Subject: End cap for our 10 in fibre raceway

We make overhead fibre raceway for data centres and exchanges. Where a run stops, cords slide out of the open channel and dust and fingers get in. We need a removable end cap, 20,000 a year. It must be a close barrier, not a seal.

It goes on our own 240 x 100 class U channel: 250 mm wide over the walls at the top, 101 mm high, walls leaning in 1.3 degrees towards the floor. Four T-slot tracks run along the outside, 25.5 mm wide and 12.5 mm high, with walls and lips of 2.5 mm and a 10 mm mouth facing outward. Two are centred 25 mm below the top edge, one upright on each wall; two lie under the floor, 175 mm apart. The section is constant and may not be drilled. Saw burrs can narrow the inside of a track at its end, so there must be a way to fit the cap that doesn't rely on entering there.

One person on a ladder fits and removes it without tools, over live fibres, and nothing may drop off meanwhile. It must take a 30 N push from cords or a hand, at the middle or the top edge, without staying bent, sliding off or opening a gap at the floor.

Keep it under 180 g. At rest it may stand 10 mm beyond the channel's end, and reach 35 mm outside the channel at the sides and below, and 35 mm back from the end.

Use is indoors, 5 to 40 °C, in dry or humid air. Plastics must be UL 94 V-0, in raceway yellow that scratches don't remove. No metal in the cable space.

We aim for a works cost of €2.50, with tooling written off over three years. Our plant does extrusion, sheet metal, machining, injection moulding and assembly; regular suppliers cover castings, springs, turned and formed metal parts, fasteners and coatings.

**Design reasoning**

**What acts on the cap**

Cords or a hand push outward with 30 N. A hand turns a small knob with 0.3 to 0.8 N·m. Once fitted, the fastening stands under load for years. While loose, it must stay on the cap.

**Holding on to a track that has no notch**

1. *Clamp the track's lips.* The tracks have a constant section, so a snap hook finds no edge facing back along the channel. A spring clip would hold by friction, but one with a fourfold reserve over 30 N also needs 120 N to pull off, on a ladder. A screw clamp holds hard and lets go completely.

2. *Put the knobs beside the channel.* A 13.5 mm knob on the face of a 2.2 mm plate would stand 15.7 mm beyond the end, against 10 allowed. So four tabs leave the plate's edge and turn back as forks along the tracks. Each takes one T-bolt with a knob, and all metal stays outside the cable space.

3. *Use all four tracks.* With the wall tracks alone, the floor edge would lie 76 mm from the nearest clamp.

**A light plate that still laps the channel**

4. *Rigid PVC, 2.2 mm thick.* The plate covers about 26,000 mm². In 1 mm steel it would weigh 204 g, over the limit by itself. Rigid PVC reaches V-0 at a low price and is coloured right through. The cap has about 66 cm³, or 92 g at 1.4 g/cm³. A 3.5 mm wall would add 47 g and take the product past 180 g.

5. *A rim of 2 x 4 mm.* It laps the lower walls and floor with 0.5 mm of play, and breaks at the tracks. Its inner edge has a 1 mm lead-in.

**Forks that need no slides in the mould**

6. *Slots open to the rear.* A closed hole would lie across the mould's opening direction and need a slide at each fork. The cost aim speaks against that. The open slot is 6.8 mm wide for a 6.5 mm stud shoulder.

7. *A 6.3 mm throat keeps the clamp on.* The shoulder spreads each prong by 0.1 mm as it snaps through, then slides 5 mm between throat and round end. The throat stands in 0.25 mm a side from the slot and has to strip off the core, which a moulding trial must prove.

8. *Two flat pads in each fork.* The fork is 2.5 mm thick at its root and has 0.5 degrees of draft. The pads have none, so they lie flat on the lips and clamping doesn't tilt the plate.

9. *A step in each bend.* It is 9 mm wide and 1 mm high, stiffens the root and enters the track's mouth. The T head's corners swing 10.1 mm from an axis 14 mm behind the outer face, which leaves 0.7 mm over the step.

**A bolt that enters at the end or through the mouth**

10. *A bar of 19 x 9.5 x 5 mm.* Crosswise, it slides into the track's end, which is 20.5 mm wide inside. With the clamp taken out of its fork and the bar held lengthwise, it passes the 10 mm mouth anywhere along the track and slides back into the fork, so a burred end doesn't stop it. A clockwise quarter turn then locks it.

11. *A neck that stops the turn.* It is 9 mm square with two opposite corners fully rounded. The other two strike the lips about 10 degrees past square. At 2 mm high it is lower than the 2.5 mm lips, so the lips are squeezed first.

12. *Steel for the tension, nylon for the shape.* At 0.8 N·m the pull is 800 / (0.16 + 0.37 + 5.2 x 0.27) = about 410 N. The terms are thread lead, thread friction and collar friction, in mm. On an M6 section of 20 mm² that is 20 MPa: trivial for steel, but a standing load that makes nylon creep. So a steel stud carries the thread, and flame-retardant PA6 is moulded over its head. The steel head reaches 7 mm from the axis, past the mouth's edge at 5 mm.

**A knob that carries the bolt round**

13. *24 mm over its corners, with a bought steel nut.* An ISO 4032 M6 nut costs less than a special insert. It is pressed in from the outside, so that the stud pulls it onto its floor. Ribs 9.5 mm across grip even the smallest standard nut, 9.78 mm, when humid air swells the nylon.

14. *Small ribs in the bore drag on the thread.* They take the bolt round its quarter turn and keep a loose knob from spinning off. A slot in the stud's tip lies in line with the bar and shows whether it is across the track.

15. *A staked thread that stops the knob.* Two grooves, punched 2.6 mm down from the stud's tip, close the thread beyond the nut. They stop the knob about two turns from tight on the bare cap, which is 1.4 turns from tight on the channel. On a plain thread the clamp could slip out of its fork beyond three turns from tight on the channel, and the nut would leave the thread after about nine.

**Making the pieces**

- Cap: injection moulded in a two-plate mould parted on the plate's rear face. A sprue in the middle keeps the flow to about 165 mm at the side forks' tips, 75 times the wall.
- Stud: cold headed from C10C steel, tip slotted, thread rolled, zinc plated. At 80,000 a year this wastes less metal than turning from 14 mm bar.
- T head: PA6 V-0 moulded over the stud. The mould seals on the plain shoulder, and a blade in the tip's slot lines up the head.
- Knob: PA6 V-0, its grip cored from the collar side to walls of about 1.1 to 2 mm, edge gated.
- Nut: bought, zinc plated.

**Putting it together**

1. Mould the T heads over the finished studs.
2. Press a nut into each knob.
3. Run each knob onto a bolt, collar first. Rest the stud's head on four pins through the holes in the T head's back, and stake the thread.
4. Snap each clamp into its fork from the rear, bar inward and crosswise.
5. Tighten lightly and bag.

**Check against the brief**

- Fit on the channel: met on the sizes given, with 0.5 mm of play at the rim and 0.1 mm at each side fork. The tolerances over the 274 mm between those forks are to be worked out, and the play set by them. Try a real length of channel before the tool is cut.
- Close barrier: met with the plate seated, as it covers the whole section; open over a burr.
- No tools, fibres undisturbed: met. The knobs turn by hand, and the whole cap stays outside the cable space. Lining up four bars from a ladder is to be tried.
- Fitting without entering the track's end: missed, for want of tethers. The lengthwise bar does it, and a burr that stops the 9 mm wide step holds the cap off by no more than the step's height of 1 mm, which leaves 4 - 1 = 3 mm of lap. But each clamp is then a loose piece until it snaps into its fork, and can fall. It needs a tether to the cap that lets the bolt turn and slide. The tether's length and its hold on cap and clamp are to be worked out, and four tethers add cost.
- Nothing drops off: met by sum with the clamps left on the cap, missed with a clamp taken out of its fork. At three turns loose from tight on the channel the shoulder's end would be about level with the fork's inner face at the throat. The stake stops the knob at 1.4 turns of 1 mm, which leaves 3 - 1.4 = 1.6 mm of shoulder in the throat, at the cost of a press stroke per clamp. The throat's width after stripping, its snap force, estimated at 20 N, and the stake's hold against a hand's 0.8 N·m are to be tested.
- 30 N without sliding off: met by sum when freshly tightened, with the push midway across. At a weak 0.3 N·m, less 0.1 for the ribs' largest drag, each stud pulls about 100 N. Four at a friction of 0.3 hold 120 N. At the top edge the two side forks take 30 x 113.5 / 88.5 = 38 N and hold 60 N, so their studs must keep 64 N each. Nearer a corner one fork takes more, which is to be worked out.
- 30 N without staying bent or opening the floor: to be tested. Estimates are 32 MPa at the tab roots with the push at the top edge, against a yield of about 50, and 2.1 mm at the floor edge with the push in the middle, against a 4 mm lap, or 3 mm over a burr.
- Under 180 g: met, 130 to 140 g.
- 10 mm beyond the end at rest: met, 2.2 mm, or 3.2 mm over a burr.
- 35 mm outside the channel: met. Backed off to the stake, two turns from tight on the bare cap, the knobs reach 30.6 mm sideways and 30.5 mm below; with the bolts fully back they reach 28.7 mm from the end.
- Yellow, no metal in the cable space: met by the coloured resin and the layout.
- V-0: not shown until each yellow grade has a UL 94 listing at its thinnest wall, just under 1 mm for the PA6, beside the stud's head, and just under 2 mm for the PVC.
- 5 to 40 °C, dry or humid: to be tested, above all the clamps' loss of tension, since the clamped stack is plastic.
- €2.50: not costed. Pieces, assembly, tethers and tooling over 60,000 caps must be summed before release. A mould without slides, headed studs and a standard nut serve it.

Weak spots that stay open:

- A hard shove of 100 N would overstress the unribbed plate. It needs ribs if the buyer expects one.
- The top 38 mm of the walls has no rim, so a cap held off by a burr leaves a gap of up to 1 mm there. The buyer must say if that is close enough.
- The knobs need at least one full turn of slack, counted from tight on the bare cap, before the cap is pushed on. At three quarters of a turn only 0.2 mm is free over the lips, and the heads can catch. The fitting note must say to back them off to the stake.
- The drag of the bore ribs varies widely and needs samples.

The model that follows doesn't yet have the tethers. They hold up its release: without them a clamp can fall from overhead while it is out of its fork.

design.py (build123d, millimetres) builds the pieces and their assembly, and ends with product, the parts list, where each made piece names the folder of its shop programs. Its other words: bodies: what moves as one, the first standing still; joins: how the copies of a body hold; joints: a tree, each at 0 in the pose drawn; after: joints that move first; holds_by: the pair that keeps a setting, or hand, or load; stops: copies that meet at the end of a range; order: each copy with the way it comes from, and how far; show: about six seconds of the product at work; stands: false if it is held, hung or bolted down; mounted: what a wall, door or bench holds; part_of: the larger machine; yearly: how many are made in a year; spec: the ratings, loads, sizes and flows of such a product; turn: leaves its place by turning; tools: tool points with their payload.

FILE: design.py
"""End cap for a 10 in fibre raceway channel, held by four T-bolts with hand knobs."""
from math import ceil, radians, sqrt, tan

from build123d import *


DRAFT, LEAST_DRAFT = 1, 0.5

# The maker's own channel of the 240 x 100 class, which follows no standard
CHANNEL_W, CHANNEL_H, SIDE_LEAN = 250, 101, 1.3  # over its walls, at the top
TRACK_W, TRACK_H, TRACK_MOUTH = 25.5, 12.5, 10  # four T-slot tracks on its outside, with walls and lips of 2.5
SIDE_DROP, BOTTOM_PITCH = 25, 175  # where the tracks lie
PLAY, FORK_PLAY = 0.5, 0.1  # between cap and channel
LEAD_IN = 1  # on rim, forks and T heads

# Cap
WALL, DEPTH, CORNER_R, TOP_R, EDGE_R = 2.2, 25, 18, 1, 0.5
RIM_T, RIM_H = 2, 4  # section of the rear rim
TAB_W, TAB_L, TAB_R = 21, 20, 3
FORK_T, FORK_TIP_R = 2.5, 1.5
PAD_W, PAD_PITCH = 2, 13  # on each fork's inner face
SLOT_W, SLOT_MOUTH, BOLT_DEPTH = 6.8, 7.4, 14
THROAT_W, BOLT_SLIDE = 6.3, 5  # the stud snaps through the throat, and then stays in its fork
STEP_W, STEP_H, STEP_L = TRACK_MOUTH - 2 * PLAY, 1, 5  # step in each bend, which the T head clears as it turns
ROOT_R, RELIEF_R = 0.8, 0.5  # beside the step the bend's radius is sunk, so that the lips reach the plate
PLATE_W, PLATE_H = CHANNEL_W + 2 * (PLAY + RIM_T), CHANNEL_H + PLAY + RIM_T
SPAN = CHANNEL_W + 2 * (TRACK_H + FORK_PLAY + FORK_T - SIDE_DROP * tan(radians(SIDE_LEAN)))
HEIGHT = CHANNEL_H + TRACK_H + FORK_T
FORK_SLOPE = tan(radians(LEAST_DRAFT))

# Stud, ISO metric M6
THREAD_D, PITCH, STUD_L, THREAD_L, TIP_CHAMFER = 6, 1, 19, 10.5, 0.6
SHOULDER_D, SHOULDER_L = 6.5, 7  # plain where it lies in the fork
STUD_HEAD_D, STUD_HEAD_H, STUD_FLATS, STUD_R = 14, 2.4, 7, 0.2  # buried head
MARK_W, MARK_H = 1.2, 1.5  # slot in the tip
STAKE_W, STAKE_T, STAKE_H = 1.5, 0.5, 2.6  # grooves punched into the thread once the knob is on
BLANK_D, DIE_ANGLE = THREAD_D - 0.65 * PITCH, 30  # the shank before rolling, and its cone at the shoulder
STUD_TIP, SHOULDER_END = STUD_HEAD_H + STUD_L, STUD_HEAD_H + SHOULDER_L
CONE_END = SHOULDER_END + (SHOULDER_D - BLANK_D) / 2 / tan(radians(DIE_ANGLE))

# T head
BAR_L, BAR_W, BAR_T = 19, TRACK_MOUTH - PLAY, 5
NECK_W, NECK_H = TRACK_MOUTH - 2 * PLAY, 2
BAR_EDGE_R, STOP_R = 1.5, 1.5
BOSS_D, BOSS_H = 9, 4
PIN_D, PIN_CIRCLE_R = 2, 2.4  # four pins core the boss and hold the stud down in the mould
COVER = (BAR_T - STUD_HEAD_H) / 2
BAR_FACE = STUD_HEAD_H + COVER
NECK_FACE = BAR_FACE + NECK_H

# Knob
LOBES, GRIP_R, GRIP_H, FLUTE, LOBE_R, GRIP_EDGE_R = 6, 12.5, 10, 0.5, 2, 0.6
COLLAR_D, COLLAR_H, RECESS_D = 14, 3.5, 11.8
KNOB_H = COLLAR_H + GRIP_H
KNOB_WALL, KNOB_RIB, HUB_D, POCKETS_AF = 2, 1.2, 14.5, 17.5  # coring
POCKET_R, POCKET_FLOOR_R = 0.6, 0.5
BORE_D, NUT_FLOOR, NUT_ANGLE, SEAT_AF = 6.8, 3.5, 30, 10  # where the nut is pressed in
CRUSH_AF, CRUSH_R, CRUSH_DRAFT = 9.5, 0.5, 2  # ribs on the seat's flats
DRAG_D, DRAG_R, DRAG_H, DRAG_DRAFT = 5.6, 0.4, 1.5, 2  # ribs in the bore
NUT_AF, NUT_H = 10, 5.2  # ISO 4032 M6
NUT_PLACE = Pos(Z=NUT_FLOOR) * Rot(Z=NUT_ANGLE)

# Each fork's outer face on the cap, x pointing outward: left, right, bottom left, bottom right
FORKS = [
    Pos(SPAN / 2, -SIDE_DROP),
    Pos(-SPAN / 2, -SIDE_DROP) * Rot(Z=180),
    Pos(BOTTOM_PITCH / 2, -HEIGHT) * Rot(Z=-90),
    Pos(-BOTTOM_PITCH / 2, -HEIGHT) * Rot(Z=-90),
]
KNOB_ANGLES = [30, 0, 10, 15]  # where each knob comes tight
OUTER_END = (Align.MAX, Align.CENTER)
REAR = Plane.XY.offset(WALL)


def channel_outline():
    """The section that the plate covers: leaning sides and round lower corners."""
    top, bottom = PLATE_W / 2, PLATE_W / 2 - PLATE_H * tan(radians(SIDE_LEAN))
    with BuildSketch() as outline:
        Polygon((top, 0), (-top, 0), (-bottom, -PLATE_H), (bottom, -PLATE_H), align=None)
        fillet(outline.vertices().group_by(Axis.Y)[0], CORNER_R)
        fillet(outline.vertices().group_by(Axis.Y)[-1], TOP_R)
    return outline.sketch


def plate():
    """The plate with its four tabs."""
    outline = channel_outline()
    with BuildPart() as part:
        with BuildSketch(REAR) as shape:
            add(outline)
            with Locations(*FORKS):
                Rectangle(TAB_L, TAB_W, align=OUTER_END)
            fillet([v for v in shape.vertices(Select.LAST) if outline.face().is_inside(v)], TAB_R)
        extrude(amount=-WALL, taper=DRAFT)
        fillet(part.edges().group_by(Axis.Z)[0], EDGE_R)
    return part.part


def fork():
    """One slotted fork and the step in its bend, standing on the plate's rear face."""
    seat = BOLT_DEPTH + (SLOT_W - SHOULDER_D) / 2
    throat = BOLT_DEPTH + BOLT_SLIDE + sqrt(SHOULDER_D ** 2 - THROAT_W ** 2) / 2
    land = DEPTH - 2 * LEAD_IN
    flank = [(SLOT_W / 2, seat), (SLOT_W / 2, throat - LEAD_IN), (THROAT_W / 2, throat), (SLOT_MOUTH / 2, DEPTH)]
    with BuildPart() as part:
        with BuildSketch(Plane.YZ) as prongs:
            with Locations((0, WALL)):
                Trapezoid(TAB_W, DEPTH - WALL, 90 - LEAST_DRAFT, align=(Align.CENTER, Align.MIN))
            with Locations((0, seat)):
                Circle(SLOT_W / 2, mode=Mode.SUBTRACT)
            Polygon(*flank, *[(-y, z) for y, z in reversed(flank)], align=None, mode=Mode.SUBTRACT)
            fillet(prongs.vertices().group_by(Axis.Y)[-1], FORK_TIP_R)
        extrude(amount=-FORK_T)
        # Draft on both faces, and a lead-in at the tips
        with BuildSketch(Plane.XZ):
            Polygon((-FORK_T, WALL), (0, WALL), (-FORK_SLOPE * (DEPTH - WALL), DEPTH), (LEAD_IN - FORK_T, DEPTH),
                    (-FORK_T + FORK_SLOPE * (land - WALL), land), align=None)
        extrude(amount=TAB_W, both=True, mode=Mode.INTERSECT)
        # Two pads without draft lie flat on the track's lips, so that clamping doesn't tilt the plate
        with BuildSketch(Plane.XZ.offset((PAD_PITCH - PAD_W) / 2)):
            Polygon((-FORK_T, WALL), (LEAD_IN - FORK_T, WALL), (LEAD_IN - FORK_T, DEPTH), (-FORK_T, land), align=None)
        mirror(extrude(amount=PAD_W), Plane.XZ)
        # The step enters the track's mouth, and runs out at the channel's wall
        with BuildSketch(Plane.XZ):
            with Locations((-FORK_T, WALL)):
                Polygon((FORK_T / 2, -RELIEF_R), (FORK_T / 2, STEP_H), (-STEP_L, STEP_H), (PLAY - TRACK_H, 0),
                        (PLAY - TRACK_H, -RELIEF_R), align=None)
        extrude(amount=STEP_W / 2, both=True)
        fillet(part.edges(Select.LAST).filter_by(Axis.Y).group_by(Axis.Z)[-1].sort_by(Axis.X)[-1], ROOT_R)
    return part.part


def make_cap():
    """Outer face on z = 0, top edge on y = 0."""
    outline, one_plate, one_fork = channel_outline(), plate(), fork()
    with BuildPart() as cap:
        # Rim that laps the channel's walls and floor, broken at the tracks
        with BuildSketch(REAR):
            add(outline)
        extrude(amount=RIM_H, taper=DRAFT)
        with BuildSketch(REAR):
            offset(outline, -RIM_T)
        extrude(amount=RIM_H, taper=-DRAFT, mode=Mode.SUBTRACT)
        chamfer(cap.faces().sort_by(Axis.Z)[-1].inner_wires()[0].edges(), LEAD_IN)
        with BuildSketch(REAR):
            Rectangle(SPAN, 2 * SIDE_DROP)
            with Locations(*FORKS):
                Rectangle(TAB_L, TRACK_W + 2 * PLAY, align=OUTER_END)
        extrude(amount=RIM_H, taper=-DRAFT, mode=Mode.SUBTRACT)
        # Plate, and a fork on each tab with the relief in its bend
        add(one_plate)
        with Locations(*FORKS):
            with Locations((-FORK_T - RELIEF_R, 0, WALL)):
                Cylinder(RELIEF_R, TAB_W, rotation=(90, 0, 0), mode=Mode.SUBTRACT)
            add(one_fork)
    return cap.part


def make_stud():
    """Back of the head on z = 0, shank along +z."""
    with BuildPart() as stud:
        with BuildSketch():
            Circle(STUD_HEAD_D / 2)
            Rectangle(STUD_HEAD_D, STUD_FLATS, mode=Mode.INTERSECT)
        extrude(amount=STUD_HEAD_H)
        with BuildSketch(Plane.XY.offset(STUD_HEAD_H)):
            Circle(SHOULDER_D / 2)
        extrude(amount=SHOULDER_L)
        rings = stud.edges().filter_by(GeomType.CIRCLE).filter_by(lambda e: e.is_closed).sort_by(Axis.Z)
        fillet(rings[0], STUD_R)
        with BuildSketch():
            Circle(THREAD_D / 2)
        extrude(amount=STUD_TIP)
        chamfer(stud.edges().sort_by(Axis.Z)[-1], TIP_CHAMFER)
        # The thread runs out before the shoulder's cone, which the rolling dies must clear
        with BuildSketch(Plane.XY.offset(SHOULDER_END)):
            Circle(SHOULDER_D / 2)
        extrude(amount=CONE_END - SHOULDER_END, taper=DIE_ANGLE)
        with BuildSketch(Plane.XZ):
            Polygon((SHOULDER_D / 2, SHOULDER_END), (THREAD_D / 2, STUD_TIP - THREAD_L), (BLANK_D / 2, CONE_END), align=None)
        revolve(axis=Axis.Z, mode=Mode.SUBTRACT)
        # The slot lies in line with the head, and shows whether the bar is across the track
        with BuildSketch(Plane.XY.offset(STUD_TIP)):
            Rectangle(THREAD_D, MARK_W)
        extrude(amount=-MARK_H, mode=Mode.SUBTRACT)
        # Two punched grooves close the thread beyond the nut, and keep the knob on
        with BuildSketch(Plane.XY.offset(STUD_TIP)):
            with Locations((0, THREAD_D / 2), (0, -THREAD_D / 2)):
                Rectangle(STAKE_W, 2 * STAKE_T)
        extrude(amount=-STAKE_H, mode=Mode.SUBTRACT)
    return stud.part


def quarter_turn_outline(length, width):
    """Two opposite corners are round and let it turn clockwise in the track; the neck's other two then stop it."""
    with BuildSketch() as outline:
        Rectangle(length, width)
        fillet([v for v in outline.vertices() if v.X * v.Y > 0], STOP_R)
        fillet([v for v in outline.vertices() if v.X * v.Y < 0], width / 2)
    return outline.sketch


def make_t_head():
    """Moulded over the stud, and in its coordinates."""
    bar, neck = quarter_turn_outline(BAR_L, BAR_W), quarter_turn_outline(NECK_W, NECK_W)
    stud = make_stud()
    with BuildPart() as head:
        # Bar, whose bevel leads it in behind the track's lips
        with BuildSketch(Plane.XY.offset(BAR_FACE - LEAD_IN)) as widest:
            add(bar)
        with BuildSketch(Plane.XY.offset(BAR_FACE)):
            offset(bar, -LEAD_IN)
        loft(ruled=True)
        extrude(widest.sketch, amount=LEAD_IN - BAR_T, taper=DRAFT)
        fillet(head.edges().group_by(Axis.Z)[0], BAR_EDGE_R)
        # Domed boss, which spins on the track's floor when the bolt is pushed in to turn it
        with BuildSketch(Plane.XZ):
            Ellipse(BOSS_D / 2, COVER + BOSS_H)
            Rectangle(BOSS_D, BOSS_D, align=(Align.MIN, Align.MAX), mode=Mode.INTERSECT)
        revolve(axis=Axis.Z)
        with BuildSketch():
            with PolarLocations(PIN_CIRCLE_R, 4, start_angle=45):
                Circle(PIN_D / 2)
        extrude(amount=-COVER - BOSS_H, taper=-DRAFT, mode=Mode.SUBTRACT)
        # Neck, which fills the track's mouth
        with BuildSketch(Plane.XY.offset(NECK_FACE)):
            add(neck)
        extrude(amount=-NECK_H - LEAD_IN, taper=-DRAFT)
        add(stud, mode=Mode.SUBTRACT)
    return head.part


def make_nut():
    """ISO 4032 M6."""
    with BuildPart() as nut:
        with BuildSketch():
            RegularPolygon(NUT_AF / 2, 6, major_radius=False)
            Circle(THREAD_D / 2, mode=Mode.SUBTRACT)
        extrude(amount=NUT_H)
    return nut.part


def make_knob():
    """The collar bears on z = 0."""
    underside = Plane.XY.offset(COLLAR_H)
    with BuildPart() as knob:
        # Grip with six hollow flanks
        with BuildSketch(underside) as grip:
            lobes = [place.position for place in PolarLocations(GRIP_R, LOBES).local_locations]
            with BuildLine():
                for a, b in zip(lobes, lobes[1:] + lobes[:1]):
                    SagittaArc(a, b, FLUTE)
            make_face()
            fillet(grip.vertices(), LOBE_R)
        extrude(amount=GRIP_H, taper=DRAFT)
        fillet(knob.edges().group_by(Axis.Z)[-1], GRIP_EDGE_R)
        # A pocket under each lobe, between hub, ribs and wall
        with BuildSketch(Plane.XY.offset(KNOB_H - KNOB_WALL)) as pockets:
            RegularPolygon(POCKETS_AF / 2, LOBES, major_radius=False)
            with PolarLocations(COLLAR_D / 2, LOBES, start_angle=180 / LOBES):
                Rectangle(COLLAR_D / 2, KNOB_RIB, mode=Mode.SUBTRACT)
            with Locations(Rot(Z=180 / LOBES)):
                Circle(HUB_D / 2, mode=Mode.SUBTRACT)
            fillet(pockets.vertices(), POCKET_R)
        extrude(amount=KNOB_WALL - GRIP_H, taper=-LEAST_DRAFT, mode=Mode.SUBTRACT)
        fillet(knob.edges(Select.LAST).group_by(Axis.Z)[-1], POCKET_FLOOR_R)
        # Collar and bore
        with BuildSketch(underside):
            Circle(COLLAR_D / 2)
        extrude(amount=-COLLAR_H, taper=DRAFT)
        with BuildSketch(Plane(NUT_PLACE)):
            Circle(BORE_D / 2)
        extrude(amount=-NUT_FLOOR, taper=-DRAFT, mode=Mode.SUBTRACT)
        # Six ribs drag on the thread: they turn the bolt until it locks, and keep a loose knob from spinning off
        with BuildSketch(Plane(NUT_PLACE)):
            with PolarLocations(DRAG_D / 2 + DRAG_R, LOBES):
                Circle(DRAG_R)
        extrude(amount=-DRAG_H, taper=DRAG_DRAFT)
        # The nut is pressed in through the recess; the stud draws it onto the floor of its seat
        with BuildSketch(Plane.XY.offset(NUT_FLOOR + NUT_H)):
            Circle(RECESS_D / 2)
        extrude(amount=GRIP_H, taper=-DRAFT, mode=Mode.SUBTRACT)
        with BuildSketch(Plane(NUT_PLACE)):
            RegularPolygon(SEAT_AF / 2, 6, major_radius=False)
        extrude(amount=NUT_H, mode=Mode.SUBTRACT)
        # It crushes a tapered rib on each flat, so that any nut of the standard sits tight
        with BuildSketch(Plane(NUT_PLACE)):
            with PolarLocations(CRUSH_AF / 2 + CRUSH_R, 6, start_angle=30):
                Circle(CRUSH_R)
        extrude(amount=NUT_H, taper=CRUSH_DRAFT)
    return knob.part


# The cap stands upright on its two bottom knobs, its outer face toward -y
UPRIGHT = Pos(Z=HEIGHT + KNOB_H) * Rot(Y=180) * Rot(X=-90)
# Each clamp's axis at the fork's outer face: z outward, x across the slot
CLAMPS = [UPRIGHT * f * Plane((0, 0, BOLT_DEPTH), x_dir=(0, 1, 0), z_dir=(1, 0, 0)).location for f in FORKS]
# Neck and collar pinch the fork where it is thickest under them
COLLAR_SEAT = -FORK_SLOPE * (BOLT_DEPTH - COLLAR_D / 2 - WALL)
NECK_SEAT = FORK_SLOPE * (BOLT_DEPTH - NECK_W / 2 - WALL) - FORK_T
BOLTS = [c * Pos(Z=NECK_SEAT - NECK_FACE) for c in CLAMPS]
KNOBS = [c * Pos(Z=COLLAR_SEAT) * Rot(Z=a) for c, a in zip(CLAMPS, KNOB_ANGLES)]

if __name__ == "__main__":
    t_head, stud, knob, nut = make_t_head(), make_stud(), make_knob(), make_nut()
    assembly = Compound(children=[
        UPRIGHT * make_cap(),  # Cap-1
        *[place * t_head for place in BOLTS],  # T head
        *[place * stud for place in BOLTS],  # Stud
        *[place * knob for place in KNOBS],  # Knob
        *[place * NUT_PLACE * nut for place in KNOBS],  # Nut
    ])

YELLOW = "#fac610 plastic"
NUMBERS = range(1, len(CLAMPS) + 1)
AXES = {n: (tuple(c.position), tuple(c.z_axis.direction)) for n, c in zip(NUMBERS, CLAMPS)}
# The staked thread stops the knob when it is loose enough to pass the track's lips
EASED, LOOSE = 90, 2 * 360  # knob backed off to free the bolt in its fork, and to pass the track's lips


def each(name, value):
    """The same move on all four clamps."""
    return {name.format(n): value for n in NUMBERS}


product = {
    "name": "Fibre raceway end cap, 10 in",
    "yearly": 20000,
    "pieces": {
        "Cap": {"folder": "cap", "material": "PVC", "finish": YELLOW},
        "T head": {"folder": "t_head", "material": "PA6 V0", "finish": YELLOW},
        "Stud": {"folder": "stud", "material": "cold-heading steel C10C", "finish": "zinc steel",
                 "threads": [{"male": True, "d": THREAD_D, "pitch": PITCH,
                              "from": [0, 0, STUD_TIP - THREAD_L], "to": [0, 0, STUD_TIP]}]},
        "Knob": {"folder": "knob", "material": "PA6 V0", "finish": YELLOW},
        "Nut": {"bought": "ISO4032 M6", "finish": "zinc steel"},
    },
    "bodies": {
        "cap": ["Cap-1"],
        **{f"bolt {n}": [f"T head-{n}", f"Stud-{n}"] for n in NUMBERS},
        **{f"knob {n}": [f"Knob-{n}", f"Nut-{n}"] for n in NUMBERS},
    },
    "joins": [
        *[[f"T head-{n}", f"Stud-{n}", "overmould"] for n in NUMBERS],
        *[[f"Knob-{n}", f"Nut-{n}", "press"] for n in NUMBERS],
    ],
    "joints": [
        # Each bolt is captive between its slot's round end and throat
        # Only the channel's track ends a bolt's quarter turn, and a loosened bolt also floats along its axis
        *[{"name": f"bolt {n}", "type": "turn-slide", "on": "cap", "moves": f"bolt {n}", "at": at,
           "axis": [0, 1, 0], "about": out, "range": {"slide": [0, BOLT_SLIDE], "turn": [0, 90]},
           "after": {f"knob {n}": EASED}, "holds_by": [f"Knob-{n}", "Cap-1"]} for n, (at, out) in AXES.items()],
        *[{"name": f"knob {n}", "type": "screw", "on": f"bolt {n}", "moves": f"knob {n}", "at": at, "axis": out,
           "pitch": PITCH, "range": [0, LOOSE]} for n, (at, out) in AXES.items()],
    ],
    "stops": [
        *[{"joint": f"knob {n}", "at": 0, "between": [f"Knob-{n}", "Cap-1"]} for n in NUMBERS],
        *[{"joint": f"bolt {n}.slide", "at": end, "between": [f"Stud-{n}", "Cap-1"]}
          for n in NUMBERS for end in (0, BOLT_SLIDE)],
    ],
    "order": [
        # The T head is moulded round the stud, not slid over it
        {"put": ["Cap-1"]},
        *[step for n, (_, out) in AXES.items() for step in (
            {"group": f"clamp {n}", "steps": [
                {"put": [f"Stud-{n}"]},
                {"put": [f"T head-{n}"], "from": [-v for v in out], "travel": NECK_FACE},
                {"group": f"hand nut {n}", "steps": [
                    {"put": [f"Knob-{n}"]},
                    {"put": [f"Nut-{n}"], "from": out, "travel": KNOB_H}]},
                {"put": [f"@hand nut {n}"], "from": out, "travel": STUD_L}]},
            {"put": [f"@clamp {n}"], "from": [0, 1, 0], "travel": DEPTH})],
    ],
    "show": [
        {"move": each("knob {}", LOOSE), "seconds": 1.5},
        {"move": each("bolt {}.turn", 90), "seconds": 0.7},
        {"move": each("bolt {}.slide", BOLT_SLIDE), "seconds": 0.8},
        {"move": each("bolt {}.slide", 0), "seconds": 0.8},
        {"move": each("bolt {}.turn", 0), "seconds": 0.7},
        {"move": each("knob {}", 0), "seconds": 1.5},
    ],
    "stands": False,
    "mounted": ["Cap-1"],  # the channel holds it by the track's lips, pinched between each T head and its fork
    "part_of": "fibre raceway",
    "spec": {
        "size": [SPAN + 2 * KNOB_H, None, HEIGHT + KNOB_H],
        "grams": 130,
        "mates": [],  # channel and tracks have the maker's own sizes
        # All four knobs release it; the clamps come away with the cap
        "swap": {"pull": [0, -1, 0], "grip": "Knob-1", "release": "knob 1", "tools": False,
                 "undo": [f"Knob-{n}" for n in NUMBERS]},
        "loads": [{"on": "Cap-1", "newtons": 30, "way": [0, -1, 0], "at": [0, WALL, HEIGHT + KNOB_H - PLATE_H / 2]},
                  {"joint": "knob 1", "newton_metres": 0.8}],
    },
}
